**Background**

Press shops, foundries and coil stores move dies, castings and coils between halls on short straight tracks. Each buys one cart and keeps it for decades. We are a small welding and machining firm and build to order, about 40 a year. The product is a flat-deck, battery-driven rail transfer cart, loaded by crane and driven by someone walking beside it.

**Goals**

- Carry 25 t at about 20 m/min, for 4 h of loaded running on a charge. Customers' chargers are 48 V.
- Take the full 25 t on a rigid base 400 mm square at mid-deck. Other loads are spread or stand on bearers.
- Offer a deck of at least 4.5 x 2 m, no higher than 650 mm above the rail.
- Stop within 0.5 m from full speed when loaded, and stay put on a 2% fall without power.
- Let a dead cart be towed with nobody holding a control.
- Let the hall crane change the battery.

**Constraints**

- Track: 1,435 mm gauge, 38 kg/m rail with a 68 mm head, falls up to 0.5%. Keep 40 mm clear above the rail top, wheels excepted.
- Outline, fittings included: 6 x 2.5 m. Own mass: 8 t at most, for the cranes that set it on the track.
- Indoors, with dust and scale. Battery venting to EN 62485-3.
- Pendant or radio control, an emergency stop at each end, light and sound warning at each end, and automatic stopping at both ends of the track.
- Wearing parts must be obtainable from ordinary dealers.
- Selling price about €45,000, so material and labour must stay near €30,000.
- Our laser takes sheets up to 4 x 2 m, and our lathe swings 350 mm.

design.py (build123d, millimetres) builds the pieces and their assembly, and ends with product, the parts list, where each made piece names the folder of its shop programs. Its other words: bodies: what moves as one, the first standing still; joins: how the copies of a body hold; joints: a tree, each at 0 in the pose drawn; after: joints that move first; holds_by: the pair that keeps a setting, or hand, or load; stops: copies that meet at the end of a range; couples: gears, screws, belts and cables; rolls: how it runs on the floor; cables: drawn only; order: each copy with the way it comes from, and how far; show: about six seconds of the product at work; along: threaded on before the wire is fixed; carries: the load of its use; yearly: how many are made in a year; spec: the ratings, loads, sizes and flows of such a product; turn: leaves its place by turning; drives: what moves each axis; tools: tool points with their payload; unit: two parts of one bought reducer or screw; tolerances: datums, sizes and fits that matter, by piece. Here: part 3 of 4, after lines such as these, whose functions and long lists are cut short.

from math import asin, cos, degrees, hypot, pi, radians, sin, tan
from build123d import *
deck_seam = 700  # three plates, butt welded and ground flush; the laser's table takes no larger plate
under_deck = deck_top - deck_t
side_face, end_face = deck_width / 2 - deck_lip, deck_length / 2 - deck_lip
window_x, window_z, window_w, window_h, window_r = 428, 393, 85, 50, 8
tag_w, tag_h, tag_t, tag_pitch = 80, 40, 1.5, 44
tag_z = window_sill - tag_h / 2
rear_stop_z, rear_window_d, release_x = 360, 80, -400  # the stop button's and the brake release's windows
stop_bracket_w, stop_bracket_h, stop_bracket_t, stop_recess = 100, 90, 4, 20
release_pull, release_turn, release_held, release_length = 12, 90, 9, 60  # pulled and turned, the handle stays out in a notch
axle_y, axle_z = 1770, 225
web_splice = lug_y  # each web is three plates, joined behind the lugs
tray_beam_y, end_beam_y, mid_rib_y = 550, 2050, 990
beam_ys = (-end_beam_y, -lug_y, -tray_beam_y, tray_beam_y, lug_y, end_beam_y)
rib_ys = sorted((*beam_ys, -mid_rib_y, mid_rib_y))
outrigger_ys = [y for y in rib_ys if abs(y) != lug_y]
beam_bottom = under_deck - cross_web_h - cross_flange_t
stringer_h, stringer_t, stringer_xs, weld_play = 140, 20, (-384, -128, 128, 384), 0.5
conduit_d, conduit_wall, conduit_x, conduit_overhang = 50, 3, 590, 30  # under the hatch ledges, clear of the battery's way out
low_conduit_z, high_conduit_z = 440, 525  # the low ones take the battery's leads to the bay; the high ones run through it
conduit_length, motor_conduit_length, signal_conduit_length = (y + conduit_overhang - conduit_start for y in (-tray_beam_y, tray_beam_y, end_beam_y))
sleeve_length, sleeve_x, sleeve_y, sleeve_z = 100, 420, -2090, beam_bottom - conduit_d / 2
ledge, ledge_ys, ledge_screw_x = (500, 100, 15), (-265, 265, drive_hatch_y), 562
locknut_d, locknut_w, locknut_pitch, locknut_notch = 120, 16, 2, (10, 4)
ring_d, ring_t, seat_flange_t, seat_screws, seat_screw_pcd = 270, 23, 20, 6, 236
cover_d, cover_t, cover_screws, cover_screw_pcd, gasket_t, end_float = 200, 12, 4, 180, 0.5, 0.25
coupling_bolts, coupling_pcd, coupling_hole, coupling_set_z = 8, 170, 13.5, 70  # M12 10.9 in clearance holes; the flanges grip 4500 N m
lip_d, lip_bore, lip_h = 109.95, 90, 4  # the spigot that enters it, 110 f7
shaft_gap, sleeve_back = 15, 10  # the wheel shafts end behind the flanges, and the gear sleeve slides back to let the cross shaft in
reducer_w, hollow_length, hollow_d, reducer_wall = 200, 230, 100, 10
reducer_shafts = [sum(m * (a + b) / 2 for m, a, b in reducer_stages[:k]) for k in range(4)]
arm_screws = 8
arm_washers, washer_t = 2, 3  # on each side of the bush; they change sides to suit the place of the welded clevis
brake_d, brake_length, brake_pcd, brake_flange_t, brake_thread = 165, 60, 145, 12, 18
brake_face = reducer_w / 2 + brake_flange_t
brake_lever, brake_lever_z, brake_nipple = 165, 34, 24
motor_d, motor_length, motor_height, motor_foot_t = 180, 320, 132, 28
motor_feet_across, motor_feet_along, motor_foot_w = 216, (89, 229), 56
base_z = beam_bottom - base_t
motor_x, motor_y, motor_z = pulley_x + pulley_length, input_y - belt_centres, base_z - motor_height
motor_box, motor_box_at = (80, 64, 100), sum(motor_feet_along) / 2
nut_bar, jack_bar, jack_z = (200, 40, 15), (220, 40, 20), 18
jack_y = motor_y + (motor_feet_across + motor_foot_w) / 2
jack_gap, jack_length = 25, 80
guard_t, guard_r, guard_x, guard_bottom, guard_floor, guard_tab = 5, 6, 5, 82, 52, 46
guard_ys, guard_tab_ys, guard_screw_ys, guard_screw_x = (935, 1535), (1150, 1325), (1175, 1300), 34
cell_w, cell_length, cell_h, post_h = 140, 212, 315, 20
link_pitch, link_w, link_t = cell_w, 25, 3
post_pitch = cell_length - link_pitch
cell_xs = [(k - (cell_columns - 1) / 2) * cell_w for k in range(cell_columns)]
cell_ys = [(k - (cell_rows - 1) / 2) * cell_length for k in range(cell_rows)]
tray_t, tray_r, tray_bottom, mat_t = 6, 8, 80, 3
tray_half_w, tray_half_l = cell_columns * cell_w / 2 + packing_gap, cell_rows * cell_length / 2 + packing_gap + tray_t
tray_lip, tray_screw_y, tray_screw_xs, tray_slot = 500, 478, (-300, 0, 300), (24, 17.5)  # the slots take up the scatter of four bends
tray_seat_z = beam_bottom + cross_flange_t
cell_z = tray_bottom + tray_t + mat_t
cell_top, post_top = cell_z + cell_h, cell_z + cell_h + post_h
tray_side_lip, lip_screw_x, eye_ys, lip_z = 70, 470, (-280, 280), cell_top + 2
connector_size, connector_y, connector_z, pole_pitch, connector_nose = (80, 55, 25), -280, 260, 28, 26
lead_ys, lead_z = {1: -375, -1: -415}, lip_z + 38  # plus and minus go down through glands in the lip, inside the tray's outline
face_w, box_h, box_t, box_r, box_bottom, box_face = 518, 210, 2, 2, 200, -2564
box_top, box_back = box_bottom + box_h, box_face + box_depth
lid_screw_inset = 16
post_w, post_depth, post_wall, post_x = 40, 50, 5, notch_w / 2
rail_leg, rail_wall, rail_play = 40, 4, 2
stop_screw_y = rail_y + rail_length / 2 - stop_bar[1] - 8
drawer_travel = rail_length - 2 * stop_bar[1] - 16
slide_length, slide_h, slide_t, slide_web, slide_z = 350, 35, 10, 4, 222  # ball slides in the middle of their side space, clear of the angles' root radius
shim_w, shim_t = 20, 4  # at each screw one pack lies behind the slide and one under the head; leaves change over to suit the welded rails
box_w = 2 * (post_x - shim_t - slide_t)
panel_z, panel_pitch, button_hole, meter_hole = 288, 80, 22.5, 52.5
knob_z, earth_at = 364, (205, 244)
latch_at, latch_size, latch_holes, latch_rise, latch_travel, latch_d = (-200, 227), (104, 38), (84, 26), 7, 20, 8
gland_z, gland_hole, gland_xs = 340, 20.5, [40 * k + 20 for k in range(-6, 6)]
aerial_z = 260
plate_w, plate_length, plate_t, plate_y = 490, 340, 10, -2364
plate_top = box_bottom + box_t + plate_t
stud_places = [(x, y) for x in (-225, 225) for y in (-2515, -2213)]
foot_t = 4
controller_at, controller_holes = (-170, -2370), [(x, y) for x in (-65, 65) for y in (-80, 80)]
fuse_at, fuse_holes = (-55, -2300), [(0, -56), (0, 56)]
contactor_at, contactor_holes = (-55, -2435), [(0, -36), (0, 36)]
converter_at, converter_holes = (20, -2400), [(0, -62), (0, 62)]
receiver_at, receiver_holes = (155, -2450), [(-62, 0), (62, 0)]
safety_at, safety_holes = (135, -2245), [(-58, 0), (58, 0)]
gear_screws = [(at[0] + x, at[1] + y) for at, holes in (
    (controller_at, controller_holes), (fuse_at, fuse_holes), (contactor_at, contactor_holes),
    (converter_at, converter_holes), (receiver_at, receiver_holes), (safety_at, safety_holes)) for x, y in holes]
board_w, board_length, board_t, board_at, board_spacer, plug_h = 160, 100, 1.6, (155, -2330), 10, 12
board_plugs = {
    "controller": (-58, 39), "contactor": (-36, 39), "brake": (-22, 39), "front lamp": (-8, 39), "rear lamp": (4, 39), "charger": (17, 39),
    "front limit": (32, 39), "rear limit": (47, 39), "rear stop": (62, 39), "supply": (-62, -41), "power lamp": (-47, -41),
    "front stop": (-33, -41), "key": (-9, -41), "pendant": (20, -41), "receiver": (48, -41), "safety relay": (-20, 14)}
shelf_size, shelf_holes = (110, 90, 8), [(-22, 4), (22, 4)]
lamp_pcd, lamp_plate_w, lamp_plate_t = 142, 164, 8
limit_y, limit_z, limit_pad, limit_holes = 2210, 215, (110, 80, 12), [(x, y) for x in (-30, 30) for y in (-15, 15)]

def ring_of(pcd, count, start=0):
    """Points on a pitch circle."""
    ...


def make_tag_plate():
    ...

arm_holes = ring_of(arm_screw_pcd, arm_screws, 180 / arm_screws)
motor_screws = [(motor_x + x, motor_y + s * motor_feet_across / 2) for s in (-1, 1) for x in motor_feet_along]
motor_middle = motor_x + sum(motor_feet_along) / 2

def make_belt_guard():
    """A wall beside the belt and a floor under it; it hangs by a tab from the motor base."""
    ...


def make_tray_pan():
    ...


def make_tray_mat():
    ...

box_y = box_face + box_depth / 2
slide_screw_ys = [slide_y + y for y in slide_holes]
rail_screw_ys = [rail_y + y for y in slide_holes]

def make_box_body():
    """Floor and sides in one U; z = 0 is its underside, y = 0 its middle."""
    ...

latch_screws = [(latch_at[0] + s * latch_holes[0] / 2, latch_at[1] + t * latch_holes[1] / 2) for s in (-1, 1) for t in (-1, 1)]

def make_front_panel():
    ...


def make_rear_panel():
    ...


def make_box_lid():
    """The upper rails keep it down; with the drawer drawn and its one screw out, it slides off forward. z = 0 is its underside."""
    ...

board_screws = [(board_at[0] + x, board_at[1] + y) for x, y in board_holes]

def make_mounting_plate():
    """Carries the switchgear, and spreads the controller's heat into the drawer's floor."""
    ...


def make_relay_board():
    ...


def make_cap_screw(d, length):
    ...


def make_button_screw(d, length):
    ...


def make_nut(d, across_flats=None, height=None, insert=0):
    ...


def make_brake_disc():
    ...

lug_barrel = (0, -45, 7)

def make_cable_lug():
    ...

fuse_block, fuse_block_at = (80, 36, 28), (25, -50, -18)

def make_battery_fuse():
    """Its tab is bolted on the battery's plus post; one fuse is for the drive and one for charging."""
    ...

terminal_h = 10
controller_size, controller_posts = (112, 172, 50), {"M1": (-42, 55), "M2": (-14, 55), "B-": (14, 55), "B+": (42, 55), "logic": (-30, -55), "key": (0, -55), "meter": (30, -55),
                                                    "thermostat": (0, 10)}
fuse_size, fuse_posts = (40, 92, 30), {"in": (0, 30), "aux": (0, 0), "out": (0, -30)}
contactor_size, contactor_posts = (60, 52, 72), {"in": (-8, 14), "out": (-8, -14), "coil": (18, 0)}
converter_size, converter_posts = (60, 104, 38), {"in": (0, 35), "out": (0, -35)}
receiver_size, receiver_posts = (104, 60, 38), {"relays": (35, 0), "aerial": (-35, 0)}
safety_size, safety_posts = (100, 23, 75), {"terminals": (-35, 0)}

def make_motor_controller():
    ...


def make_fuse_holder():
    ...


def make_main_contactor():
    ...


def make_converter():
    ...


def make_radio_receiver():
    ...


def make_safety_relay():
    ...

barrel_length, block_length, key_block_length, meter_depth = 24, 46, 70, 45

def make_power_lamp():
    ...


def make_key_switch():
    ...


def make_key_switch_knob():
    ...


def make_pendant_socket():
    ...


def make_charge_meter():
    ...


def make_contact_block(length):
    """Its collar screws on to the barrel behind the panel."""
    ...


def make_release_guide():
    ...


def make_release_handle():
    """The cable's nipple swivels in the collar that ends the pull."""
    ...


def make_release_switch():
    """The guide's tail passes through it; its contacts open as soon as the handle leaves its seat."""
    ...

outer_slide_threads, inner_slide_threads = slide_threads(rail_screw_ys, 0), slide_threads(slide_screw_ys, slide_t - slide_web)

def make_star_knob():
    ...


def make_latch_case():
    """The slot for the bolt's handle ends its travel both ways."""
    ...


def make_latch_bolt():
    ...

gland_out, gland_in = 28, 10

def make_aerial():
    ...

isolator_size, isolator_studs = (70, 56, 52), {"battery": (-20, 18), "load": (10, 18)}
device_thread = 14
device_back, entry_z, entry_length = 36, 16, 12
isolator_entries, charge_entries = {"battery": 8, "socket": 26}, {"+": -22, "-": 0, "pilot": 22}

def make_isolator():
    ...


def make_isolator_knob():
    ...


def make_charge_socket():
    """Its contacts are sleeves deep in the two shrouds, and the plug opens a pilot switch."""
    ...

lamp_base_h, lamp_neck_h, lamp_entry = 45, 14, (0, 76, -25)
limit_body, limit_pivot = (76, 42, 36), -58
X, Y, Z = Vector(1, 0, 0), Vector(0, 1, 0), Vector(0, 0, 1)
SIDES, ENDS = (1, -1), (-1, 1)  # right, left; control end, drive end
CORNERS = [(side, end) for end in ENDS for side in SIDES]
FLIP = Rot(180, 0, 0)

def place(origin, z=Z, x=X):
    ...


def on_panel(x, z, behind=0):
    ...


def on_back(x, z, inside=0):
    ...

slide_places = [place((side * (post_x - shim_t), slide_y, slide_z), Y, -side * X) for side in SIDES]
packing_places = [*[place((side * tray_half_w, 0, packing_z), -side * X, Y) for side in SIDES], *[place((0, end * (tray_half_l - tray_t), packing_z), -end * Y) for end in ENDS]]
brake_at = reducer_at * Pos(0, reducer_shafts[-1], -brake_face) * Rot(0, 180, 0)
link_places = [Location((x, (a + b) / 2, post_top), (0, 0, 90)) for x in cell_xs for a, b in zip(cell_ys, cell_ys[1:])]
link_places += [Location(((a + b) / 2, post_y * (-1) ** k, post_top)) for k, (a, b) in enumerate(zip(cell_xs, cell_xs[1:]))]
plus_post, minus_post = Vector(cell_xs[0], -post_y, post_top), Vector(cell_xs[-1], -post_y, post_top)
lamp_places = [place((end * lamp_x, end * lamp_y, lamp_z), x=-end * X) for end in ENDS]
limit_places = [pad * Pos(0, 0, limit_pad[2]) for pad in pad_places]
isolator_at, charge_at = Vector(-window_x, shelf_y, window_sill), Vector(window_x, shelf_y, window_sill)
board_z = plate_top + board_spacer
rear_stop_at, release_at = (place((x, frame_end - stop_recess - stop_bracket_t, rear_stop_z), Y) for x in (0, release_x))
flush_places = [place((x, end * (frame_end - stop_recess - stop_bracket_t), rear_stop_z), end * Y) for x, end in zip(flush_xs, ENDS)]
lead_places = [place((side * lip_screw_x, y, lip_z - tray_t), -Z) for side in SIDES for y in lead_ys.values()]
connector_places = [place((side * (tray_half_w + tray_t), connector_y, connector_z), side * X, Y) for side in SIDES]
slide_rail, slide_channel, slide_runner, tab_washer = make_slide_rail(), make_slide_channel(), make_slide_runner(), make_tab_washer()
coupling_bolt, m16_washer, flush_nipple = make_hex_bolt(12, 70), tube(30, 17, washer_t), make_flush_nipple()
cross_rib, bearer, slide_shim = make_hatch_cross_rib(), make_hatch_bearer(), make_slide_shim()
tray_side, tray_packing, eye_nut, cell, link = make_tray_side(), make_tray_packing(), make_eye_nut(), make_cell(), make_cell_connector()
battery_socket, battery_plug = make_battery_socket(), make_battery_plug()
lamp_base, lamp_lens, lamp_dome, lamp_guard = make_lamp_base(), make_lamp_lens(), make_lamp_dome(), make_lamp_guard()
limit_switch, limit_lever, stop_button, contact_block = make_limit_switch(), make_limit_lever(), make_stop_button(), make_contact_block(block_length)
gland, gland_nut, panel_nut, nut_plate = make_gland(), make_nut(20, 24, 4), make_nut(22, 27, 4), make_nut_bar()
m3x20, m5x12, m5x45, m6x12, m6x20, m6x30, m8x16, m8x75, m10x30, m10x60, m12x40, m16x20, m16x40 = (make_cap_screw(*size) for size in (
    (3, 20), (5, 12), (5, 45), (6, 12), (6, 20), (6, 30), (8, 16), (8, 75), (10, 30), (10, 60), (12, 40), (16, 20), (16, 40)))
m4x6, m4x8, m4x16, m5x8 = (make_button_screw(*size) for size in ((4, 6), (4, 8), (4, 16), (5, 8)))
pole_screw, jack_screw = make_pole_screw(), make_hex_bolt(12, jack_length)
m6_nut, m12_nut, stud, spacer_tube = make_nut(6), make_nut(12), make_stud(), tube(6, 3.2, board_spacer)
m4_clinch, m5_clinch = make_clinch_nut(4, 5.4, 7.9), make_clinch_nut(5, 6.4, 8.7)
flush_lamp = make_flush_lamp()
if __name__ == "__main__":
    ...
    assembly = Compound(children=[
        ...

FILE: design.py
        brake_at * make_brake_disc(),  # Brake disc-1
        *[brake_at * Pos(x, y, brake_length) * m8x75 for x, y in ring_of(brake_pcd, 3, 60)],  # Brake screw
        release_at * Pos(0, 0, stop_bracket_t) * make_release_guide(),  # Brake release guide-1
        release_at * Pos(0, 0, stop_bracket_t) * make_release_handle(),  # Brake release handle-1
        release_at * make_release_switch(),  # Brake release switch-1
        *[Pos(x, y, base_z - motor_foot_t) * FLIP * m10x60 for x, y in motor_screws],  # Motor screw
        *[Pos(motor_middle, motor_y + end * motor_feet_across / 2, beam_bottom) * nut_plate for end in ENDS],  # Nut bar
        *[place((motor_x + x, jack_y + jack_length, base_z - jack_z), Y) * jack_screw for x in motor_feet_along],  # Jack screw
        *[place((motor_x + x, jack_y + jack_gap + jack_bar[2], base_z - jack_z), Y) * m12_nut for x in motor_feet_along],  # Jack nut
        Pos(0, 0, 0) * make_belt_guard(),  # Belt guard-1
        *[Pos(guard_screw_x, y, base_z - guard_t) * FLIP * m8x16 for y in guard_screw_ys],  # Guard screw, thread lock

        Pos(0, 0, tray_bottom) * make_tray_pan(),  # Tray pan-1
        *[place((side * tray_half_w, 0, tray_bottom), x=side * X) * tray_side for side in SIDES],  # Tray side
        Pos(0, 0, tray_bottom + tray_t) * make_tray_mat(),  # Tray mat-1
        *[Pos(x, y, cell_z) * cell for x in cell_xs for y in cell_ys],  # Battery cell
        *[at * tray_packing for at in packing_places],  # Tray packing
        *[Pos(side * lip_screw_x, y, lip_z) * eye_nut for side in SIDES for y in eye_ys],  # Lifting eye
        *[Pos(side * lip_screw_x, y, lip_z - tray_t) * FLIP * m16x20 for side in SIDES for y in eye_ys],  # Eye screw, thread lock
        *[at * link for at in link_places],  # Cell connector
        Pos(minus_post) * make_cable_lug(),  # Cable lug-1
        Pos(plus_post) * make_battery_fuse(),  # Battery fuse-1
        *[at * gland for at in lead_places],  # Battery gland
        *[at * Pos(0, 0, -tray_t) * FLIP * gland_nut for at in lead_places],  # Battery gland nut
        *[at * battery_socket for at in connector_places],  # Battery socket
        *[at * battery_plug for at in connector_places],  # Battery plug
        *[at * Pos(0, s * pole_pitch / 2, connector_size[2] - 1) * m6x30 for at in connector_places for s in SIDES],  # Socket screw
        *[Pos(x, y + end * post_pitch / 2, post_top + link_t) * pole_screw for x in cell_xs for y in cell_ys for end in ENDS],  # Terminal bolt, thread lock
        *[Pos(x, end * tray_screw_y, tray_seat_z + tray_t) * m16_washer for end in ENDS for x in tray_screw_xs],  # Tray washer
        *[Pos(x, end * tray_screw_y, tray_seat_z + tray_t + washer_t) * m16x40 for end in ENDS for x in tray_screw_xs],  # Tray screw, thread lock

        Pos(0, box_y, box_bottom) * make_box_body(),  # Box body-1
        *[at * slide_channel for at in slide_places],  # Drawer slide channel
        *[at * slide_runner for at in slide_places],  # Drawer slide runner
        *[place((side * (box_w / 2 - box_t), y, slide_z), -side * X, Y) * m4x6 for side in SIDES for y in slide_screw_ys],  # Runner screw, thread lock
        *[place((side * x, y, slide_z), side * X, side * Y) * slide_shim for side in SIDES for x in (post_x - shim_t, post_x + rail_wall) for y in rail_screw_ys],  # Slide shim
        *[place((side * (post_x + rail_wall + shim_t), y, slide_z), side * X, Y) * m4x16 for side in SIDES for y in rail_screw_ys],  # Channel screw, thread lock
        Pos(0, box_face, 0) * make_front_panel(),  # Front panel-1
        place((0, box_back, 0), x=-X) * make_rear_panel(),  # Rear panel-1
        Pos(0, 0, box_top) * make_box_lid(),  # Box lid-1
        Pos(0, box_face + lid_screw_inset, box_top - box_t) * FLIP * m5_clinch,  # Lid nut-1
        Pos(0, box_face + lid_screw_inset, box_top + box_t) * m5x8,  # Lid screw-1
        *[Pos(x, y, box_bottom) * stud for x, y in stud_places],  # Plate stud
        *[Pos(x, y, plate_top) * m6_nut for x, y in stud_places],  # Plate nut
        Pos(0, plate_y, plate_top - plate_t) * make_mounting_plate(),  # Mounting plate-1
        Pos(0, stop_screw_y, box_bottom) * FLIP * make_cap_screw(10, 12),  # Stop screw, thread lock-1
        Pos(*controller_at, plate_top) * make_motor_controller(),  # Motor controller-1
        Pos(*fuse_at, plate_top) * make_fuse_holder(),  # Main fuse-1
        Pos(*contactor_at, plate_top) * make_main_contactor(),  # Main contactor-1
        Pos(*converter_at, plate_top) * make_converter(),  # Converter-1
        Pos(*receiver_at, plate_top) * make_radio_receiver(),  # Radio receiver-1
        Pos(*safety_at, plate_top) * make_safety_relay(),  # Safety relay-1
        *[Pos(x, y, plate_top + foot_t) * m5x12 for x, y in gear_screws],  # Switchgear screw
        Pos(*board_at, board_z) * make_relay_board(),  # Relay board-1
        *[Pos(x, y, plate_top) * spacer_tube for x, y in board_screws],  # Board spacer
        *[Pos(x, y, board_z + board_t) * m3x20 for x, y in board_screws],  # Board screw
        on_panel(-2 * panel_pitch, panel_z) * make_power_lamp(),  # Power lamp-1
        on_panel(-panel_pitch, panel_z) * make_charge_meter(),  # Charge meter-1
        on_panel(0, panel_z) * stop_button,  # Emergency stop button-1
        rear_stop_at * Pos(0, 0, stop_bracket_t) * stop_button,  # Emergency stop button-2
        on_panel(panel_pitch, panel_z) * make_key_switch(),  # Key switch-1
        on_panel(panel_pitch, panel_z) * make_key_switch_knob(),  # Key switch knob-1
        on_panel(2 * panel_pitch, panel_z) * make_pendant_socket(),  # Pendant socket-1
        *[at * contact_block for at in (on_panel(0, panel_z, box_t), rear_stop_at)],  # Contact block
        on_panel(panel_pitch, panel_z, box_t) * make_contact_block(key_block_length),  # Key contact block-1
        *[on_panel(x, panel_z, box_t) * FLIP * panel_nut for x in (-2 * panel_pitch, 2 * panel_pitch)],  # Panel nut
        on_panel(-panel_pitch, panel_z, box_t) * FLIP * make_nut(52, 60, 6),  # Meter nut-1
        on_panel(0, knob_z) * make_star_knob(),  # Star knob-1
        on_panel(0, knob_z, box_t) * FLIP * m8x16,  # Knob screw-1
        on_panel(*earth_at) * make_button_screw(6, 12),  # Earth screw-1
        on_panel(*earth_at, box_t) * FLIP * m6_nut,  # Earth nut-1
        on_panel(*latch_at) * make_latch_case(),  # Slide bolt case-1
        on_panel(*latch_at) * make_latch_bolt(),  # Slide bolt-1
        *[on_panel(x, z, -2) * m4x8 for x, z in latch_screws],  # Slide bolt screw, thread lock
        *[on_panel(x, z, box_t) * FLIP * m4_clinch for x, z in latch_screws],  # Slide bolt nut

        *[on_back(x, gland_z) * gland for x in gland_xs],  # Cable gland
        *[on_back(x, gland_z, box_t) * FLIP * gland_nut for x in gland_xs],  # Gland nut
        on_back(0, aerial_z) * make_aerial(),  # Aerial-1
        on_back(0, aerial_z, box_t) * FLIP * make_nut(12, 17, 4),  # Aerial nut-1

        Pos(isolator_at) * make_isolator(),  # Isolator-1
        Pos(isolator_at) * make_isolator_knob(),  # Isolator knob-1
        Pos(charge_at) * make_charge_socket(),  # Charging socket-1
        *[Pos(at + Vector(x, y, -shelf_size[2])) * FLIP * m6x20 for at in (isolator_at, charge_at) for x, y in shelf_holes],  # Shelf screw
        place((-window_x, -end_face, tag_z), -Y) * make_tag_plate(),  # Tag plate-1
        *[place((-window_x + s * tag_pitch / 2, -end_face - tag_t, tag_z), -Y) * m4x8 for s in SIDES],  # Tag screw
        *[at * lamp_base for at in lamp_places],  # Warning lamp base
        *[at * lamp_lens for at in lamp_places],  # Warning lamp lens
        *[at * lamp_dome for at in lamp_places],  # Warning lamp dome
        *[at * lamp_guard for at in lamp_places],  # Warning lamp guard
        *[at * Pos(x, y, -6) * FLIP * m6x12 for at in lamp_places for x, y in ring_of(lamp_pcd, 3)],  # Lamp screw, thread lock
        *[at * Pos(0, 0, stop_bracket_t) * flush_lamp for at in flush_places],  # Flush lamp
        *[at * FLIP * panel_nut for at in flush_places],  # Panel nut
        *[at * limit_switch for at in limit_places],  # Limit switch
        *[at * limit_lever for at in limit_places],  # Limit switch lever
        *[at * Pos(x, y, limit_body[2]) * m5x45 for at in limit_places for x, y in limit_holes],  # Limit switch screw
    ])


# ---- Wiring

def run(body, points, r):
    """A cable's way on one body: straights through points, with bends of radius r."""
    points = [Vector(p) for p in points]
    ways = [(b - a).normalized() for a, b in zip(points, points[1:])]
    way = [(points[0], ways[0])]
    for corner, a, b in zip(points[1:], ways, ways[1:]):
        cut = r * tan(radians(a.get_angle(b)) / 2)
        if cut > 0.5:
            way += [(corner - a * cut, a), (corner + b * cut, b)]
    return [[body, [round(v, 1) for v in p], [round(v, 3) for v in w]] for p, w in way + [(points[-1], ways[-1])]]


def cable(d, colour, drawer=(), frame=(), bend=3.4):
    """It begins in the drawer; a free loop behind the drawer leads over to the frame."""
    r = bend * d
    return {"d": d, "finish": colour + " rubber", "through": (run("drawer", drawer, r) if drawer else []) + (run("frame", frame, r) if frame else [])}


def terminal(at, size, posts, name, aside=0):
    return Vector(at[0] + posts[name][0] + aside, at[1] + posts[name][1], plate_top + size[2] + terminal_h)


def controller(name, aside=0):
    return terminal(controller_at, controller_size, controller_posts, name, aside)


def fuse(name, aside=0):
    return terminal(fuse_at, fuse_size, fuse_posts, name, aside)


def contactor(name):
    return terminal(contactor_at, contactor_size, contactor_posts, name)


def converter(name, aside=0):
    return terminal(converter_at, converter_size, converter_posts, name, aside)


def receiver(name):
    return terminal(receiver_at, receiver_size, receiver_posts, name)


def plug(name):
    return Vector(board_at[0] + board_plugs[name][0], board_at[1] + board_plugs[name][1], board_z + board_t + plug_h)


def stud_top(at, size, studs, name):
    return at + Vector(*studs[name], size[2] + terminal_h)


def entry(at, entries, name):
    return at + Vector(entries[name], device_back + entry_length, entry_z)


def over_drawer(start, y, x):
    """From the back of a window device, across between the drawer and the stringers."""
    z = (box_top + under_deck - stringer_h) / 2 + box_t
    return [start, (start.X, y, start.Z), (start.X, y, z), (x, y, z)]


def hop(a, b, z):
    """Up from one terminal, over at the height z, and down to another."""
    return [a, (a.X, a.Y, z), (b.X, b.Y, z), b]


def from_panel(k, depth, to, z):
    """From the back of the panel's k-th device, counted from its middle."""
    x, y = k * panel_pitch, box_face + depth
    return [(x, y, panel_z), (x, y + 20, panel_z), (x, y + 20, z), (to.X, to.Y, z), to]


def out_by_gland(start, k, over=0):
    """over: the height at which it crosses the other leads."""
    x = gland_xs[k]
    way = [(start.X, start.Y, over), (x, box_back - 75, over)] if over else [(start.X, start.Y, gland_z)]
    return [start, *way, (x, box_back - 35, gland_z), (x, loop_y, gland_z)]


lanes = [*ring_of(26, 6, 90), (0, 0)]  # cables side by side in a conduit
loop_y, turn_y = sleeve_y + sleeve_length / 2 + 10 + drawer_travel / 2, -end_beam_y - 180


def in_conduit(side, lane, y, z=low_conduit_z):
    return (side * conduit_x + lanes[lane][0], y, z + lanes[lane][1])


def in_sleeve(side, lane, y=sleeve_y + sleeve_length / 2 + 10):
    return (side * sleeve_x + lanes[lane][0], y, sleeve_z + lanes[lane][1])


def up_to_conduit(side, lane, y, z=high_conduit_z, over=0):
    """over: by how many lanes it moves on the way."""
    turn = turn_y - 12 * lane
    return [in_sleeve(side, lane), in_sleeve(side, lane, turn), in_conduit(side, lane + over, turn, z), in_conduit(side, lane + over, y, z)]


def pole(side, up, y):
    """In line with the upper (1) or lower (-1) pole of a battery connector."""
    return (side * (tray_half_w + tray_t + connector_size[2] / 2), y, connector_z + up * pole_pitch / 2)


def down_to_socket(side, up, y, z):
    """From over the cells, down through a gland in the tray's lip, and under the lip to the connector's fixed half."""
    x, lane = side * lip_screw_x, lead_ys[up]
    return [(x - side * 90, y, z), (x - side * 55, lane, lead_z), (x, lane, lead_z), (x, lane, lip_z - tray_t - gland_out - 10),
            pole(side, up, lane), pole(side, up, connector_y - connector_size[0] / 2)]


def down_to_plug(side, up, lane):
    """From a low conduit, down beside the girder and back to the connector's loose half; unplugged, it hangs under the hatch ledge."""
    tail = connector_y + 1.5 * connector_size[0] - connector_nose
    x, y, z = in_conduit(side, lane, tail + 70 - 12 * up)
    return [(x, y, z), (x, y, pole(side, up, y)[2]), pole(side, up, y), pole(side, up, tail)]


minus_lug = minus_post + Vector(lug_barrel)
minus_turn = minus_lug - Y * 34
drive_fuse, charge_fuse = (plus_post + Vector(fuse_block_at) + Vector(side * fuse_block[0] / 2, 0, z) for side, z in ((-1, 18), (1, 8)))
earth_nut, earth_stud = Vector(earth_at[0], box_face + box_t + 10, earth_at[1]), Vector(*stud_places[2], box_bottom + 20)
motor_box_x, motor_box_y = motor_x + motor_box_at - motor_box[2] / 2, motor_y - motor_d / 2 - motor_box[1] / 2
limit_top = [(at * Pos(limit_body[0] / 2 + 16, 0, 18)).position for at in limit_places]
charge_plus, charge_minus, charge_pilot = (entry(charge_at, charge_entries, name) for name in charge_entries)
charge_pole_in, charge_pole_out = (entry(isolator_at, isolator_entries, name) for name in isolator_entries)
isolator_in, isolator_out = (stud_top(isolator_at, isolator_size, isolator_studs, name) for name in ("battery", "load"))
lamp_leads = [(at * Pos(lamp_entry)).position for at in lamp_places]
flush_leads = [(at * Pos(0, 0, stop_bracket_t - barrel_length)).position for at in flush_places]
brake_lead = (brake_at * Pos(-brake_d / 2 * sin(pi / 4), brake_d / 2 * cos(pi / 4), brake_length - 14)).position
bowden_start, bowden_end = (brake_at * Pos(0, brake_lever, brake_length + brake_nipple)).position, (release_at * Pos(0, 0, stop_bracket_t - release_length)).position
release_lead, stop_lead = ((at * Pos(x, 0, 12 - block_length)).position for at, x in ((release_at, 15), (rear_stop_at, -15)))

# Supply rails:
#   48 V, 75 A rated and 120 A peak, 25 mm2: battery + > 125 A terminal fuse > left connector > isolator > 100 A fuse > main contactor > controller B+;
#     controller B- > left connector > battery -. Neither pole touches the frame; a green lead bonds the drawer's shell to its mounting plate.
#     Each pair of these leads has a conduit to itself, where it bears 130 A; the slow fuses pass the peak for longer than the controller allows it.
#   48 V, 5 A auxiliary fuse, ahead of the contactor: the converter, and the controller's key input, through which it precharges its capacitors.
#   48 V, 30 A, 6 mm2: charging socket + > isolator's second pole > right connector > 40 A terminal fuse; socket - > right connector > battery -.
#   24 V, 6 A: converter > relay board, 5 A fuse. Its minus is the controller's B-.
# Motor: controller M1 and M2, 25 mm2; its thermostat, two cores, to the controller's thermostat input; brake, 24 V 1.7 A, board J11, two cores;
# all by the motor conduit. The controller limits the current to 120 A, and trips after 10 s of it, sooner on a stall, later on a lesser overload.
# A trip, an open thermostat or a broken thermostat lead stops the cart and sets the brake.
# Stop chain, two channels, watched by the safety relay (J15): front stop (J3) > rear stop and brake release switch (J4) > key selector (J2) >
# the stop button of the pendant (J7) or the stop relays of the radio (J6), which also open when the link is lost.
# The key feeds only the station that it selects; in the middle it is off.
# After any stop the station's start key resets the safety relay, and the controller waits for neutral. A plug in the charging socket opens its pilot
# switch (J16), and with it the safety relay's supply.
# The safety relay's three contacts feed the contactor's coil (J5) and the warning lamps (J12, J13; each passes it on to the flush lamp of its end), feed the brake (J11), and enable the controller (J10).
# The controller switches the minus of each (J10): it closes the contactor once precharged and checks it for welded tips; it lifts the brake only with
# the motor under current; and when the key is let go it ramps down on the motor, and sets the brake at standstill.
# Direction: pendant or radio > limit switch of that end (J8, J9) > relay K1 or K2 > controller; both at once give neither.
# Speed: a key's first step creeps; its second > relay K3 > controller, which ramps up to 20 m/min while it is held.
# Power lamp: J14. Charge meter: the controller's meter port.
# Towing: once the tug is coupled, the handle in the rear plate is pulled and turned. It then holds the brake off by a Bowden cable, with nobody
# at it, and its switch keeps the stop chain open until it is back in its seat.
# The pendant (keys, start, and a stop button with two contacts), the radio's transmitter (the same) and the charger are loose, and are left out.
cables = [
    cable(10, "red", frame=[drive_fuse, *down_to_socket(-1, 1, drive_fuse.Y, drive_fuse.Z)]),
    cable(10, "black", frame=[minus_lug, minus_turn, *down_to_socket(-1, -1, minus_turn.Y, minus_turn.Z)]),
    cable(6, "red", frame=[charge_fuse, *down_to_socket(1, 1, charge_fuse.Y, charge_fuse.Z)]),
    cable(6, "black", frame=[minus_lug, minus_turn, *down_to_socket(1, -1, minus_turn.Y, minus_turn.Z)]),
    cable(10, "red", frame=[isolator_in, isolator_in + Z * 60, in_conduit(-1, 3, -2330), *down_to_plug(-1, 1, 3)]),
    cable(10, "red", out_by_gland(fuse("in"), 4), [in_sleeve(-1, 5), in_sleeve(-1, 5, -2320), isolator_out + Vector(0, 80, 45), isolator_out + Z * 45, isolator_out]),
    cable(10, "red", hop(fuse("out"), contactor("in"), 335)),
    cable(10, "red", hop(contactor("out"), controller("B+"), 360)),
    cable(10, "black", out_by_gland(controller("B-"), 2), [*up_to_conduit(-1, 1, -tray_beam_y, low_conduit_z), *down_to_plug(-1, -1, 1)]),
    *[cable(10, "orange", out_by_gland(controller(name), k), [*up_to_conduit(-1, 2 + k, 660 + 30 * k, over=1 - 2 * k), (-400, motor_box_y, z), (motor_box_x, motor_box_y, z)])
      for k, (name, z) in enumerate((("M1", motor_z - 24), ("M2", motor_z)))],
    cable(6, "grey", out_by_gland(controller("thermostat"), 3, 375), [*up_to_conduit(-1, 6, 720), (-380, motor_box_y, motor_z + 24), (motor_box_x, motor_box_y, motor_z + 24)]),
    cable(6, "grey", out_by_gland(plug("brake"), 5, 378), [*up_to_conduit(-1, 0, 760), (-440, 1000, brake_lead.Z + 90), (brake_lead.X, brake_lead.Y - 40, brake_lead.Z + 40), brake_lead]),
    cable(6, "black", frame=[bowden_start, (-conduit_x, bowden_start.Y, bowden_start.Z), (-conduit_x, bowden_start.Y, low_conduit_z), (-conduit_x, 2220, low_conduit_z),
                             bowden_end - Y * 90, bowden_end], bend=16),
    cable(6, "grey", frame=[release_lead, stop_lead]),
    *[cable(4, "grey", frame=[start, (start.X, lead.Y - 40 * end, start.Z), lead - Vector(6, 40 * end, 0), lead - X * 6])
      for start, lead, end in zip(flush_leads, lamp_leads, ENDS)],
    cable(6, "red", frame=[*over_drawer(charge_plus, -2445, charge_pole_out.X), (charge_pole_out.X, -2445, charge_pole_out.Z), charge_pole_out]),
    cable(6, "red", frame=[*over_drawer(charge_pole_in, -2465, 500), in_conduit(1, 3, -2330), *down_to_plug(1, 1, 3)]),
    cable(6, "black", frame=[charge_minus, charge_minus + Y * 80, in_conduit(1, 1, -2290), *down_to_plug(1, -1, 1)]),
    cable(6, "grey", out_by_gland(plug("front lamp"), 6), [in_sleeve(-1, 4), in_sleeve(-1, 4, -2200), lamp_leads[0] + Y * 60, lamp_leads[0]]),
    cable(6, "grey", out_by_gland(plug("charger"), 7), [in_sleeve(1, 3), in_sleeve(1, 3, -2300), charge_pilot + Y * 60, charge_pilot]),
    cable(6, "grey", out_by_gland(plug("front limit"), 8), [in_sleeve(1, 4), in_sleeve(1, 4, -limit_y), (limit_top[0].X, -limit_y, sleeve_z), limit_top[0]]),
    cable(6, "grey", out_by_gland(plug("rear lamp"), 9, 378), [*up_to_conduit(1, 0, 2260), lamp_leads[1] - Y * 50, lamp_leads[1]]),
    cable(6, "grey", out_by_gland(plug("rear stop"), 10), [*up_to_conduit(1, 5, 2220), (440, 2220, rear_stop_z), (0, 2220, rear_stop_z), rear_stop_at.position - Y * block_length]),
    cable(6, "grey", out_by_gland(plug("rear limit"), 11, 378), [*up_to_conduit(1, 2, 2150), (limit_top[1].X, limit_y, low_conduit_z), limit_top[1]]),
    cable(3, "red", hop(fuse("aux", 3), converter("in", 3), 300)),
    cable(3, "red", hop(fuse("aux", -3), controller("key"), 310)),
    cable(7, "grey", hop(terminal(safety_at, safety_size, safety_posts, "terminals"), plug("safety relay"), 325)),
    cable(3, "black", hop(controller("B-", -5), converter("in", -3), 385)),
    cable(4, "grey", hop(converter("out"), plug("supply"), 285)),
    cable(4, "grey", hop(contactor("coil"), plug("contactor"), 320)),
    cable(5, "grey", hop(controller("logic"), plug("controller"), 393)),
    cable(5, "grey", hop(receiver("relays"), plug("receiver"), 290)),
    cable(3, "black", [receiver("aerial"), receiver("aerial") + Z * 15, (65, -2400, 275), (60, -2260, aerial_z), (0, -2230, aerial_z), (0, box_back - 10, aerial_z)]),
    cable(4, "grey", from_panel(-2, barrel_length, plug("power lamp"), 375)),
    cable(4, "grey", from_panel(-1, meter_depth, controller("meter"), 325)),
    cable(4, "grey", from_panel(0, box_t + block_length, plug("front stop"), 345)),
    cable(5, "grey", from_panel(1, box_t + key_block_length, plug("key"), 335)),
    cable(5, "grey", from_panel(2, barrel_length, plug("pendant"), 325)),
    cable(3, "green", [earth_nut, (earth_nut.X, earth_stud.Y, earth_nut.Z), (earth_stud.X, earth_stud.Y, earth_nut.Z), earth_stud], bend=3),
]


# ---- The product

def copies(name, *numbers):
    return [f"{name}-{k}" for k in numbers]


def first(name, count):
    return copies(name, *range(1, count + 1))


def lot(name, k, size):
    """The k-th set of so many copies."""
    return copies(name, *range((k - 1) * size + 1, k * size + 1))


def put(what, way=Z, travel=100):
    return {"put": [what] if isinstance(what, str) else what, "from": list(way), "travel": travel}


def brought(what, *path):
    return {"put": [what] if isinstance(what, str) else what, "path": [list(move) for move in path]}


def group(name, *steps):
    return {"group": name, "steps": list(steps)}


def made(name, material, finish):
    return {name: {"folder": name.lower().replace(" ", "_").replace("-", "_"), "material": material, "finish": finish}}


def bought(name, finish, material, grams, threads=()):
    return {"bought": name, "finish": finish, "material": material, "grams": grams, **({"threads": list(threads)} if threads else {})}


def thread(d, pitch, z0, z1, x=0, y=0, male=False):
    return {"male": male, "d": d, "pitch": pitch, "from": [x, y, z0], "to": [x, y, z1]}


def cross_thread(start, end):
    return {"male": False, "d": 4, "pitch": 0.7, "from": list(start), "to": list(end)}


S235, S355, C45, CRMO = "mild steel S235", "structural steel S355", "steel C45", "alloy steel 42CrMo4"
YELLOW, GREY = "#f2a70c paint", "#555c66 paint"
made_pieces = [
    (S235, YELLOW, ("Deck plate", "Middle deck plate", "Rear deck plate", "Battery hatch", "Drive hatch", "Hatch cross rib", "Hatch bearer", "Hatch ledge",
                    "Skirt", "Front plate", "Rear plate", "Girder rib", "Outrigger", "Stringer", "Cross web", "Cross flange", "Tray flange",
                    "Conduit", "Motor conduit", "Signal conduit", "Cable sleeve", "Latch post", "Drawer post", "Slide rail", "Drawer rail", "Stop bar",
                    "Device shelf", "Lamp bracket", "Switch pad", "Stop bracket", "Clevis plate", "Motor base", "Jack bar", "Axle cover", "Belt guard")),
    (S355, YELLOW, ("End web", "Inner end web", "Middle web", "Top flange", "Bottom flange", "Girder nose", "Lifting lug", "Outer seat", "Seat ring", "Hatch rib")),
    (CRMO, "blackened steel", ("Idle shaft", "Drive shaft")),
    (C45, "blackened steel", ("Wheel spacer", "Cross shaft", "Coupling half", "Recessed half", "Lock collar", "Reducer pulley", "Motor pulley")),
    ("ductile iron", GREY, ("Inner seat",)),
    (S235, GREY, ("Blind cover", "Seal cover", "Tray pan", "Tray side", "Torque arm")),
    (S235, "zinc steel", ("Nut bar",)),
    ("card", "#3f7d5a plastic", ("Cover gasket",)),
    ("rubber EPDM", "black rubber", ("Tray mat",)),
    ("foam", "black rubber", ("Tray packing",)),
    (S235, GREY, ("Box body", "Front panel", "Rear panel", "Box lid")),
    ("aluminium 5052-H32", "aluminium", ("Mounting plate",)),
    ("aluminium 5052-H32", "#3c7fc4 paint", ("Tag plate",)),
    ("FR4", "green plastic", ("Relay board",)),
]
standard_parts = {
    "Seat screw, thread lock": "ISO4762 M16x40", "Cover screw, thread lock": "ISO4762 M10x30", "Coupling set screw, thread lock": "ISO4026 M10x20", "Coupling nut": "ISO4032 M12",
    "Collar set screw, thread lock": "ISO4026 M10x16", "Arm screw, thread lock": "ISO4762 M12x40", "Arm bolt": "ISO4017 M16x120", "Arm nut": "ISO7040 M16",
    "Pulley set screw, thread lock": "ISO4026 M8x12", "Brake screw": "ISO4762 M8x75", "Motor screw": "ISO4762 M10x60", "Jack screw": "ISO4017 M12x80",
    "Jack nut": "ISO4032 M12", "Guard screw, thread lock": "ISO4762 M8x16", "Eye screw, thread lock": "ISO4762 M16x20", "Hatch screw": "ISO10642 M12x25",
    "Runner screw, thread lock": "ISO7380 M4x6", "Channel screw, thread lock": "ISO7380 M4x16",
    "Tray screw, thread lock": "ISO4762 M16x40", "Lid nut": "CLINCH M5", "Lid screw": "ISO7380 M5x8",
    "Plate stud": "STUD M6x20", "Plate nut": "ISO4032 M6", "Stop screw, thread lock": "ISO4762 M10x12", "Switchgear screw": "ISO4762 M5x12",
    "Board screw": "ISO4762 M3x20", "Knob screw": "ISO4762 M8x16", "Earth screw": "ISO7380 M6x12", "Earth nut": "ISO4032 M6",
    "Slide bolt screw, thread lock": "ISO7380 M4x8", "Slide bolt nut": "CLINCH M4", "Shelf screw": "ISO4762 M6x20", "Tag screw": "ISO7380 M4x8",
    "Lamp screw, thread lock": "ISO4762 M6x12", "Limit switch screw": "ISO4762 M5x45", "Socket screw": "ISO4762 M6x30",
    "Coupling bolt, thread lock": "ISO4017 M12x70", "Arm washer": "ISO7089 M16", "Tray washer": "ISO7089 M16"}
BEARING = "spherical roller bearing 22218, 90 x 160 x 40"
REDUCER = "shaft-mounted helical reducer, three stages, 47.5:1, 3000 N m, oil bath, with brake flange"
MOTOR = "DC traction motor 48 V 3 kW 1500 rpm 19 N m, with suppression capacitors and a thermostat that opens at 140 C"
BRAKE = "spring-applied disc brake 40 N m, 24 V 40 W, with hand release"
RELEASE = "twist-lock T-handle pull control with Bowden cable, panel mount"
GEAR_COUPLING = "half gear coupling, crowned hub and sealed sleeve, 4000 N m, bore 70 S7 with keyway, flange with recess 110 H7"
GLAND, GLAND_NUT = "cable gland M20x1.5, for cables of 6 to 11", "gland locknut M20x1.5"
DRAWER_SLIDE = "ball-bearing drawer slide, two members, 350 x 35, for a side space of 9.7 to 10.3, travel 254, 50 kg a pair"
LAMP = "caged LED warning lamp with sounder, 24 V 8 W"
LIMIT = "roller-lever limit switch, normally closed, 24 V 3 A, IP67"
ISOLATOR = "two-pole battery isolator switch 48 V 250 A, push to cut off, with terminal boots"
KEY_SWITCH = "key selector switch 22 mm, three positions, 24 V 3 A"
CONNECTOR = "two-pole keyed battery connector 175 A, latching pair"
SLIDE_BOLT = "barrel slide bolt 100 mm, stainless"
BLACK, STEEL, PA, IRON = "black plastic", "steel", "PA6", "cast iron"
barrel = [thread(22, 1, 0, -barrel_length, male=True)]
device_threads = [thread(6, 1, 0, device_thread, x, y) for x, y in shelf_holes]
bought_units = {
    # The shop's lathe swings 350, so the wheels come finished from a crane wheel maker.
    "Wheel": bought("single-flange crane wheel JB/T 6392, 400 x 100, ZG55, tread hardened to 320-380 HB, bore 100 H7 with keyway", "#3b2a24 paint", "cast steel", 77500),
    "Tab washer": bought("bearing lock washer MB18", STEEL, "steel DC01", 45),
    "Brake release guide": bought(RELEASE, "zinc steel", S235, 100, barrel),
    "Brake release handle": bought(RELEASE, BLACK, S235, 100),
    "Brake release switch": bought("switch contact block with collar and a way for a pull cable, two positive-opening contacts, 24 V 3 A", BLACK, "PA6-GF30 V0", 30, [thread(22, 1, 0, -10)]),
    "Gear coupling hub": bought(GEAR_COUPLING, STEEL, CRMO, 3300),
    "Gear coupling sleeve": bought(GEAR_COUPLING, "blackened steel", C45, 6200),
    "Slide shim": bought("slotted shim pack for M4, 20 x 20, eight leaves of 0.5", "zinc steel", "steel DC01", 11),
    "Drawer slide channel": bought(DRAWER_SLIDE, "zinc steel", "steel DC01", 200, [cross_thread(*ends) for ends in outer_slide_threads]),
    "Drawer slide runner": bought(DRAWER_SLIDE, "zinc steel", "steel DC01", 130, [cross_thread(*ends) for ends in inner_slide_threads]),
    "Lifting eye": bought("eye nut DIN 582 M16, 700 kg", "zinc steel", "cold-heading steel C10C", 240, [thread(16, 2, 0, 16)]),
    "Cell connector": bought("fully insulated flexible cell connector 35 mm2, 140 centres", BLACK, "copper", 95),
    "Terminal bolt, thread lock": bought("battery pole screw M8x16 with insulated head", BLACK, "stainless steel 304", 16, [thread(8, 1.25, 0, -16, male=True)]),
    "Safety relay": bought("two-channel safety relay 24 V 2 W, monitored reset, three force-guided contacts 6 A, on its mounting foot", "#e8c81a plastic", "PA6-GF30 V0", 220),
    "Bearing outer ring": bought(BEARING, STEEL, "bearing steel 100Cr6", 1200),
    "Bearing inner ring": bought(BEARING, STEEL, "bearing steel 100Cr6", 2200),
    "Locknut": bought("bearing locknut KM18, M90x2", STEEL, C45, 560, [thread(90, locknut_pitch, 0, locknut_w)]),
    "Hub seal": bought("radial shaft seal DIN 3760 115 x 140 x 12", "black rubber", "rubber NBR", 80),
    "Shaft seal": bought("radial shaft seal DIN 3760 80 x 100 x 10", "black rubber", "rubber NBR", 40),
    "Grease nipple": bought("grease nipple DIN 71412 M8x1", "zinc steel", C45, 5, [thread(8, 1, 0, -6, male=True)]),
    "Flush grease nipple": bought("flush grease nipple DIN 3405 A M8x1", YELLOW, C45, 3, [thread(8, 1, 0, -6, male=True)]),
    "Wheel key": bought("parallel key DIN 6885 A 28 x 16 x 80", STEEL, C45, 260),
    "Coupling key": bought("parallel key DIN 6885 A 20 x 12 x 90", STEEL, C45, 160),
    "Reducer key": bought("parallel key DIN 6885 A 20 x 12 x 180", STEEL, C45, 330),
    "Pulley key": bought("parallel key DIN 6885 A 8 x 7 x 45", STEEL, C45, 19),
    "Reducer case": bought(REDUCER, "#b3261e paint", IRON, 64000, [*[thread(12, 1.75, reducer_w / 2, reducer_w / 2 - 22, x, y) for x, y in arm_holes],
                           *[thread(8, 1.25, -brake_face, brake_thread - brake_face, x, reducer_shafts[-1] + y) for x, y in ring_of(brake_pcd, 3)]]),
    "Reducer output": bought(REDUCER, STEEL, "case-hardening steel 16MnCr5", 31000),
    "Reducer third shaft": bought(REDUCER, STEEL, "case-hardening steel 16MnCr5", 14000),
    "Reducer second shaft": bought(REDUCER, STEEL, "case-hardening steel 16MnCr5", 6500),
    "Reducer input": bought(REDUCER, STEEL, "case-hardening steel 16MnCr5", 2000),
    "Arm bush": bought("rubber-metal bush 16 x 50 x 60", "black rubber", "rubber NR", 320),
    "Belt": bought("banded V-belt 2/SPA 1300", "black rubber", "rubber CR", 360),
    "Motor stator": bought(MOTOR, "#2f5f8a paint", S235, 42000),
    "Motor rotor": bought(MOTOR, STEEL, C45, 13000),
    "Brake body": bought(BRAKE, "zinc steel", S235, 6500),
    "Brake disc": bought(BRAKE, "dark grey plastic", S235, 600),
    "Battery cell": bought("sealed lead-acid traction battery cell 2 V 250 Ah", "#c9cbc8 plastic", "PP", 23000,
                           [thread(8, 1.25, cell_h + post_h, cell_h + post_h - 17, 0, s * post_pitch / 2) for s in SIDES]),
    "Cable lug": bought("insulated crimp cable lug 35 mm2, M8", BLACK, "copper", 30),
    "Battery fuse": bought("insulated battery terminal fuse block 58 V, with fuses of 125 A and 40 A", "#b3261e plastic", "PA6-GF30 V0", 220),
    "Battery socket": bought(CONNECTOR, "#3c5fa4 plastic", "PC V0", 150),
    "Battery plug": bought(CONNECTOR, "#3c5fa4 plastic", "PC V0", 150),
    "Conduit bush": bought("push-in conduit end bush 50", BLACK, PA, 11),
    "Motor controller": bought("four-quadrant DC motor controller 48 V 200 A, limited to 120 A, with overload and stall trip, motor thermostat input, precharge, "
                               "neutral interlock, and outputs for contactor, brake and alarm", BLACK, "aluminium A380", 1800),
    "Main fuse": bought("fuse holder with ANL fuse 80 V 100 A and auxiliary fuse 5 A", BLACK, "PA6-GF30 V0", 180),
    "Main contactor": bought("DC contactor 48 V 200 A, coil 24 V 12 W", BLACK, "PA6-GF30 V0", 650),
    "Converter": bought("DC-DC converter 48 V to 24 V 150 W, common minus", "aluminium", "aluminium 6063-T6", 420),
    "Radio receiver": bought("crane radio remote receiver 24 V 3 W, relay outputs and two stop relays", "#e8b21a plastic", "ABS", 260),
    "Aerial": bought("whip antenna 433 MHz, bulkhead mount", BLACK, "TPU", 30, [thread(12, 1, 0, -10, male=True)]),
    "Aerial nut": bought("thin locknut M12x1", "brass", "brass C360", 5, [thread(12, 1, 0, 4)]),
    "Board spacer": bought("spacer sleeve 6 x 3.2 x 10", "white plastic", PA, 0.3),
    "Power lamp": bought("LED pilot lamp 22 mm, 24 V 0.5 W", "#8b9097 plastic", "PC", 18, barrel),
    "Flush lamp": bought("flashing LED beacon for a 22 mm hole, dome 40 x 28, 24 V 2 W", "#c0181e plastic", "PC", 40, barrel),
    "Charge meter": bought("battery charge meter 52 mm, 48 V", "#26282b plastic", "ABS", 70, [thread(52, 1.5, 0, -20, male=True)]),
    "Meter nut": bought("instrument clamp nut M52x1.5", BLACK, PA, 8, [thread(52, 1.5, 0, 6)]),
    "Emergency stop button": bought("emergency stop button 22 mm, mushroom 40, twist release", "#d8343a plastic", PA, 35, barrel),
    "Key switch": bought(KEY_SWITCH, "chrome", "zinc", 45, barrel),
    "Key switch knob": bought(KEY_SWITCH, BLACK, PA, 6),
    "Contact block": bought("switch contact block with collar, two positive-opening contacts, 24 V 3 A", BLACK, "PA6-GF30 V0", 30, [thread(22, 1, 0, -10)]),
    "Key contact block": bought("switch contact block with collar, six make contacts, 24 V 3 A", BLACK, "PA6-GF30 V0", 70, [thread(22, 1, 0, -10)]),
    "Pendant socket": bought("keyed circular socket, 9 female contacts, 24 V 5 A", "chrome", "zinc", 35, barrel),
    "Panel nut": bought("panel locknut M22x1", BLACK, PA, 2, [thread(22, 1, 0, 4)]),
    "Star knob": bought("star knob 40, M8", "#26282b plastic", "bakelite", 30, [thread(8, 1.25, 0, 16)]),
    "Slide bolt case": bought(SLIDE_BOLT, "#e4e6e8 paint", "stainless steel 304", 80),
    "Slide bolt": bought(SLIDE_BOLT, "chrome", "stainless steel 304", 45),
    **{name: bought(GLAND, BLACK, PA, 12, [thread(20, 1.5, 0, -gland_in, male=True)]) for name in ("Cable gland", "Battery gland")},
    **{name: bought(GLAND_NUT, BLACK, PA, 2, [thread(20, 1.5, 0, 4)]) for name in ("Gland nut", "Battery gland nut")},
    "Isolator": bought(ISOLATOR, "#3a3a3c plastic", "PA6-GF30 V0", 520, device_threads),
    "Isolator knob": bought(ISOLATOR, "#d8343a plastic", PA, 25),
    "Charging socket": bought("two-pole keyed charging socket 48 V 80 A, finger-proof, with pilot switch", "#c9cbc8 plastic", "PC V0", 160, device_threads),
    "Warning lamp base": bought(LAMP, "#66756a paint", "aluminium A380", 600),
    "Warning lamp lens": bought(LAMP, "#c0181e plastic", "PC", 70),
    "Warning lamp dome": bought(LAMP, "clear", "glass", 260),
    "Warning lamp guard": bought(LAMP, "white paint", S235, 200),
    "Limit switch": bought(LIMIT, "#9aa0a3 paint", "zinc", 280),
    "Limit switch lever": bought(LIMIT, "zinc steel", S235, 40),
}


def turning_with_wheel(k):
    return [*copies("Wheel", k), *copies("Wheel key", k), *copies("Wheel spacer", k), *copies("Bearing inner ring", k, k + 4), *copies("Locknut", k, k + 4),
            *copies("Tab washer", k, k + 4)]


def shaft_of(k):
    return f"Idle shaft-{k}" if k < 3 else f"Drive shaft-{k - 2}"


def cover_of(k):
    return f"Blind cover-{k}" if k < 3 else f"Seal cover-{k - 2}"


gear_coupling = ["Gear coupling hub-1", "Gear coupling sleeve-1"]
switchgear_copies = ["Motor controller-1", "Main fuse-1", "Main contactor-1", "Converter-1", "Radio receiver-1", "Safety relay-1"]
bodies = {
    "frame": ["Deck plate-1"],
    "right idle wheel": [shaft_of(1), *turning_with_wheel(1)],
    "left idle wheel": [shaft_of(2), *turning_with_wheel(2)],
    "drive axle": [shaft_of(3), shaft_of(4), *turning_with_wheel(3), *turning_with_wheel(4), "Cross shaft-1", *first("Coupling half", 2), *first("Coupling key", 4),
                   "Recessed half-1", *gear_coupling, *first("Coupling set screw, thread lock", 3), *first("Coupling bolt, thread lock", 2 * coupling_bolts),
                   *first("Coupling nut", 2 * coupling_bolts), "Reducer key-1", "Reducer output-1", "Lock collar-1", "Collar set screw, thread lock-1"],
    "third shaft": ["Reducer third shaft-1"],
    "second shaft": ["Reducer second shaft-1"],
    "input shaft": ["Reducer input-1", "Brake disc-1", "Reducer pulley-1", "Pulley key-1", "Pulley set screw, thread lock-1"],
    "rotor": ["Motor rotor-1", "Motor pulley-1", "Pulley key-2", "Pulley set screw, thread lock-2"],
    "drawer": ["Box body-1", "Front panel-1", "Rear panel-1", "Box lid-1", "Lid nut-1", "Lid screw-1", *first("Plate stud", 4), *first("Plate nut", 4),
               "Mounting plate-1", "Stop screw, thread lock-1", *switchgear_copies, *first("Switchgear screw", 14), "Relay board-1", *first("Board spacer", 6), *first("Board screw", 6),
               "Power lamp-1", "Charge meter-1", "Emergency stop button-1", "Key switch-1", "Key switch knob-1", "Pendant socket-1", "Contact block-1", "Key contact block-1",
               *first("Drawer slide runner", 2), *first("Runner screw, thread lock", 6),
               *first("Panel nut", 2), "Meter nut-1", "Star knob-1", "Knob screw-1", "Earth screw-1", "Earth nut-1", "Slide bolt case-1", *first("Slide bolt screw, thread lock", 4),
               *first("Slide bolt nut", 4), *first("Cable gland", len(gland_xs)), *first("Gland nut", len(gland_xs)), "Aerial-1", "Aerial nut-1"],
    "bolt": ["Slide bolt-1"],
    "release": ["Brake release handle-1"],
}


decks = ["Deck plate-1", "Middle deck plate-1", "Rear deck plate-1"]


def deck_over(y):
    return decks[(y > -deck_seam) + (y > deck_seam)]


end_webs = ("End web", "Inner end web")


def web_at(g, y, inner):
    """The plate of girder g's outer or inner web at y."""
    return f"Middle web-{g + 2 * inner}" if abs(y) <= web_splice else f"{end_webs[inner]}-{g + 2 * (y > 0)}"


beam_flanges = ["Cross flange-1", "Cross flange-2", "Tray flange-1", "Tray flange-2", "Cross flange-3", "Cross flange-4"]
posts = ["Drawer post-1", "Latch post-1", "Drawer post-2", "Drawer post-3"]
conduits = [*first("Conduit", 2), "Motor conduit-1", "Signal conduit-1"]
pipe_copies = [*conduits, *first("Cable sleeve", 4)]

# MAG fillet welds, and butt welds in deck and webs; TIG seams on the drawer.
welds = [*zip(decks, decks[1:]), ("Front plate-1", decks[0]), ("Rear plate-1", decks[2]), *[(name, "Battery hatch-1") for name in first("Hatch rib", 4)],
         ("Motor base-1", "Tray flange-2"), ("Motor base-1", "Cross flange-3"), ("Jack bar-1", "Motor base-1"), *zip(first("Hatch bearer", 2), copies("Cross web", 3, 4)),
         ("Cable sleeve-3", "Cross web-5"), ("Cable sleeve-4", "Cross web-6"), ("Lamp bracket-1", "Front plate-1"), ("Lamp bracket-2", "Rear plate-1"),
         ("Front panel-1", "Box body-1"), ("Rear panel-1", "Box body-1")]
for g in (1, 2):
    welds += [(plate, deck) for plate in (f"Skirt-{g}", f"Middle web-{g}", f"Middle web-{g + 2}") for deck in decks]
    welds += [(name, other) for name, y in zip(lot("Hatch ledge", g, 3), ledge_ys) for other in (deck_over(y), web_at(g, y, 1))]
    welds += [(name, other) for k, name in enumerate(lot("Hatch cross rib", g, 3), 1) for other in ("Battery hatch-1", *copies("Hatch rib", k, k + 1))]
    welds += [(f"Skirt-{g}", plate) for plate in ("Front plate-1", "Rear plate-1")]
    welds += [(f"Middle web-{g + 2 * inner}", f"{flange}-{g}") for inner in (0, 1) for flange in ("Top flange", "Bottom flange")]
    welds += [(name, other) for name, y in zip(lot("Girder rib", g, 8), rib_ys) for other in (f"Top flange-{g}", web_at(g, y, 0), web_at(g, y, 1))]
    welds += [(name, other) for name, y in zip(lot("Outrigger", g, 6), outrigger_ys) for other in (deck_over(y), web_at(g, y, 0), f"Skirt-{g}")]
    welds += [(name, web_at(g, y, 1)) for k, y in enumerate(beam_ys) for name in (f"Cross web-{k + 1}", beam_flanges[k])]
    welds += [(f"Device shelf-{g}", "Front plate-1"), (f"Clevis plate-{g}", "Cross flange-4"), (f"Cable sleeve-{g}", "Cross flange-1"), (f"Tray side-{g}", "Tray pan-1")]
    welds += [(f"Switch pad-{g}", f"Inner end web-{2 * g - 1}"), (f"Stop bracket-{g}", "Rear plate-1"),
              (f"Stop bracket-{g + 2}", ("Front plate-1", "Rear plate-1")[g - 1])]
    welds += [(posts[g - 1], "Front plate-1"), (posts[g + 1], "Deck plate-1"), *[(f"Stop bar-{k}", f"Slide rail-{g}") for k in (1, 2)]]
    welds += [(name, other) for name in (posts[g - 1], posts[g + 1]) for other in (f"Slide rail-{g}", f"Drawer rail-{g}")]
for k, (side, end) in enumerate(CORNERS, 1):
    g, deck, plate = 1 + (side < 0), deck_over(end * axle_y), "Front plate-1" if end < 0 else "Rear plate-1"
    for inner in (0, 1):
        welds += [(f"{end_webs[inner]}-{k}", other) for other in (f"Middle web-{g + 2 * inner}", f"Top flange-{g}", f"Girder nose-{k}", deck, plate)]
    welds += [(f"Outer seat-{k}", f"End web-{k}"), (f"Seat ring-{k}", f"Inner end web-{k}")]
    welds += [(f"Lifting lug-{k}", other) for other in (deck, f"Middle web-{g}", f"End web-{k}", f"Skirt-{g}")]
    welds += [(name, other) for name in lot("Stringer", k, 2) for other in (deck, decks[1], *lot("Cross web", 1 + (end > 0), 3), plate)]
welds += [(f"Cross web-{k + 1}", other) for k, y in enumerate(beam_ys) for other in (deck_over(y), beam_flanges[k])]
welds += [(name, web) for name, webs in zip(conduits, (3, 3, 4, 6)) for web in first("Cross web", webs)]

presses = [("Arm bush-1", "Torque arm-1"), *zip(first("Shaft seal", 2), first("Seal cover", 2)), *zip(first("Conduit bush", 16), 2 * pipe_copies),
           ("Gear coupling hub-1", "Drive shaft-1"), ("Recessed half-1", "Drive shaft-2"), *[(name, "Cross shaft-1") for name in first("Coupling half", 2)],
           *[(name, "Box body-1") for name in first("Plate stud", 4)], *[(name, "Front panel-1") for name in ("Lid nut-1", *first("Slide bolt nut", 4))]]
for k in range(1, 5):
    presses += [(name, shaft_of(k)) for name in (f"Wheel-{k}", *copies("Bearing inner ring", k, k + 4))]
    presses += [(f"Axle cover-{k}", f"Outer seat-{k}"), (f"Hub seal-{k}", f"Inner seat-{k}"), (f"Hub seal-{k + 4}", f"Outer seat-{k}")]


def girder_steps(g):
    out = X * SIDES[g - 1]
    return [group(f"girder {g}", put(f"Top flange-{g}"), put(lot("Girder rib", g, 8), -Z),
                  put(f"Middle web-{g}", out), put(copies("End web", g, g + 2), out), put(copies("Outer seat", g, g + 2), -out, 250),
                  put(f"Middle web-{g + 2}", -out), put(copies("Inner end web", g, g + 2), -out), put(copies("Seat ring", g, g + 2), -out),
                  put([f"Bottom flange-{g}", *copies("Girder nose", g, g + 2)], -Z, 250)),
            put(f"@girder {g}", out, 400)]


def wheel_steps(k):
    out = X * CORNERS[k - 1][0]
    cover = [group(f"cover {k}", put(cover_of(k)), put(f"Shaft seal-{k - 2}", out)), put(f"@cover {k}", -out, 300)] if k > 2 else [put(cover_of(k), -out)]
    coupling = {3: [put("Coupling key-1"), put(gear_coupling, -out, 140)],
                4: [put("Coupling key-2"), put("Recessed half-1", -out, 140), put("Coupling set screw, thread lock-3")]}.get(k, [])
    return [put(f"Hub seal-{k + 4}", out),
            brought(f"Wheel-{k}", out * -28, Z * -450),
            group(f"shaft {k}", put(shaft_of(k)), put(f"Wheel key-{k}"),
                  group(f"seat {k}", put(f"Inner seat-{k}"), put(f"Hub seal-{k}", -out)), put(f"@seat {k}", -out, 330),
                  put([f"Bearing outer ring-{k}", f"Bearing inner ring-{k}"], -out, 320), put(f"Tab washer-{k}", -out, 300), put(f"Locknut-{k}", -out, 300), put(f"Cover gasket-{k}", -out, 300),
                  *cover, put([*lot("Cover screw, thread lock", k, cover_screws), f"Grease nipple-{k}"], -out), *coupling),
            brought(f"@shaft {k}", out * -330, Z * -380), brought(lot("Seat screw, thread lock", k, seat_screws), out * -300, Z * -380),
            put(f"Wheel spacer-{k}", out), put([f"Bearing outer ring-{k + 4}", f"Bearing inner ring-{k + 4}"], out), put(f"Tab washer-{k + 4}", out),
            put(f"Locknut-{k + 4}", out), put(f"Axle cover-{k}", out), put(f"Flush grease nipple-{k}", out)]

frame_steps = [
    put(decks[1]), put(decks[::2]), put(first("Stringer", 8), -Z), put(first("Cross web", 6), -Z, 200),
    put(first("Hatch bearer", 2), -Z), put(beam_flanges, -Z),
    *girder_steps(1), *girder_steps(2), put(lot("Hatch ledge", 1, 3), -X, 60), put(lot("Hatch ledge", 2, 3), X, 60),
    put(conduits, -Y, signal_conduit_length + 540), put(copies("Cable sleeve", 3, 4), Y, 120),
    put([*first("Lifting lug", 4), *first("Outrigger", 12)], -Z, 550), put("Skirt-1", X), put("Skirt-2", -X),
    put("Front plate-1", -Y), put("Rear plate-1", Y), put(first("Stop bracket", 4), -Z, 200), put(posts, -Z, 550),
    put(["Slide rail-1", "Drawer rail-1"], -X), put(["Slide rail-2", "Drawer rail-2"], X), put(first("Stop bar", 2), -Z, 150),
    put([*first("Device shelf", 2), *first("Clevis plate", 2), *first("Cable sleeve", 2), "Motor base-1"], -Z, 350),
    put(first("Lamp bracket", 2), -Z, 350), put(first("Switch pad", 2), -Z, 250), put("Jack bar-1", -Z, 300)]
# The belt is an endless loop, laid over both pulleys with the motor slid toward the reducer, then tensioned
drive_steps = [
    group("cross shaft", put("Cross shaft-1"), put("Reducer key-1"),
          put(["Reducer case-1", "Reducer output-1", "Reducer third shaft-1", "Reducer second shaft-1", "Reducer input-1"], -X, 420),
          put("Lock collar-1", X, 430), put("Collar set screw, thread lock-1", -Z),
          group("torque arm", put("Torque arm-1"), put("Arm bush-1", X)), put("@torque arm", X, 450), put(first("Arm screw, thread lock", arm_screws), X),
          put(["Brake body-1", "Brake disc-1"], -X), put(first("Brake screw", 3), -X),
          put(copies("Coupling key", 3, 4)), put("Coupling half-1", X, 120), put("Coupling half-2", -X, 120), put(first("Coupling set screw, thread lock", 2)),
          put("Pulley key-1"), put("Reducer pulley-1", X), put("Pulley set screw, thread lock-1")),
    {**brought("@cross shaft", X * (lip_h + 1), Z * -380), "aside": {"Gear coupling sleeve-1": [sleeve_back, 0, 0]}},
    *[brought(lot("Coupling bolt, thread lock", k, coupling_bolts // 2), X * side * 80, Y * way * 130, Z * -350) for k, (side, way) in enumerate(((1, -1), (1, 1), (-1, 1), (-1, -1)), 1)],
    *[brought(lot("Coupling nut", k, coupling_bolts // 2), X * side * -30, Y * way * 130, Z * -350) for k, (side, way) in enumerate(((1, 1), (1, -1), (-1, -1), (-1, 1)), 1)],
    *[put(lot("Arm washer", k + 1, 2), -Z) for k in range(arm_washers)], put("Arm bolt-1", X, 140), put("Arm nut-1", -X),
    group("motor", put(["Motor stator-1", "Motor rotor-1"]), put("Pulley key-2"), put("Motor pulley-1", -X), put("Pulley set screw, thread lock-2")),
    put(first("Nut bar", 2), X, 260), put("@motor", -Z, 350), put(first("Motor screw", 4), -Z, 280), {"put": ["Belt-1"], "in_place": "wound"},
    put(first("Jack nut", 2), Y, 40), put(first("Jack screw", 2), Y, 90), put("Belt guard-1", -Z, 300), put(first("Guard screw, thread lock", 2), -Z, 300)]
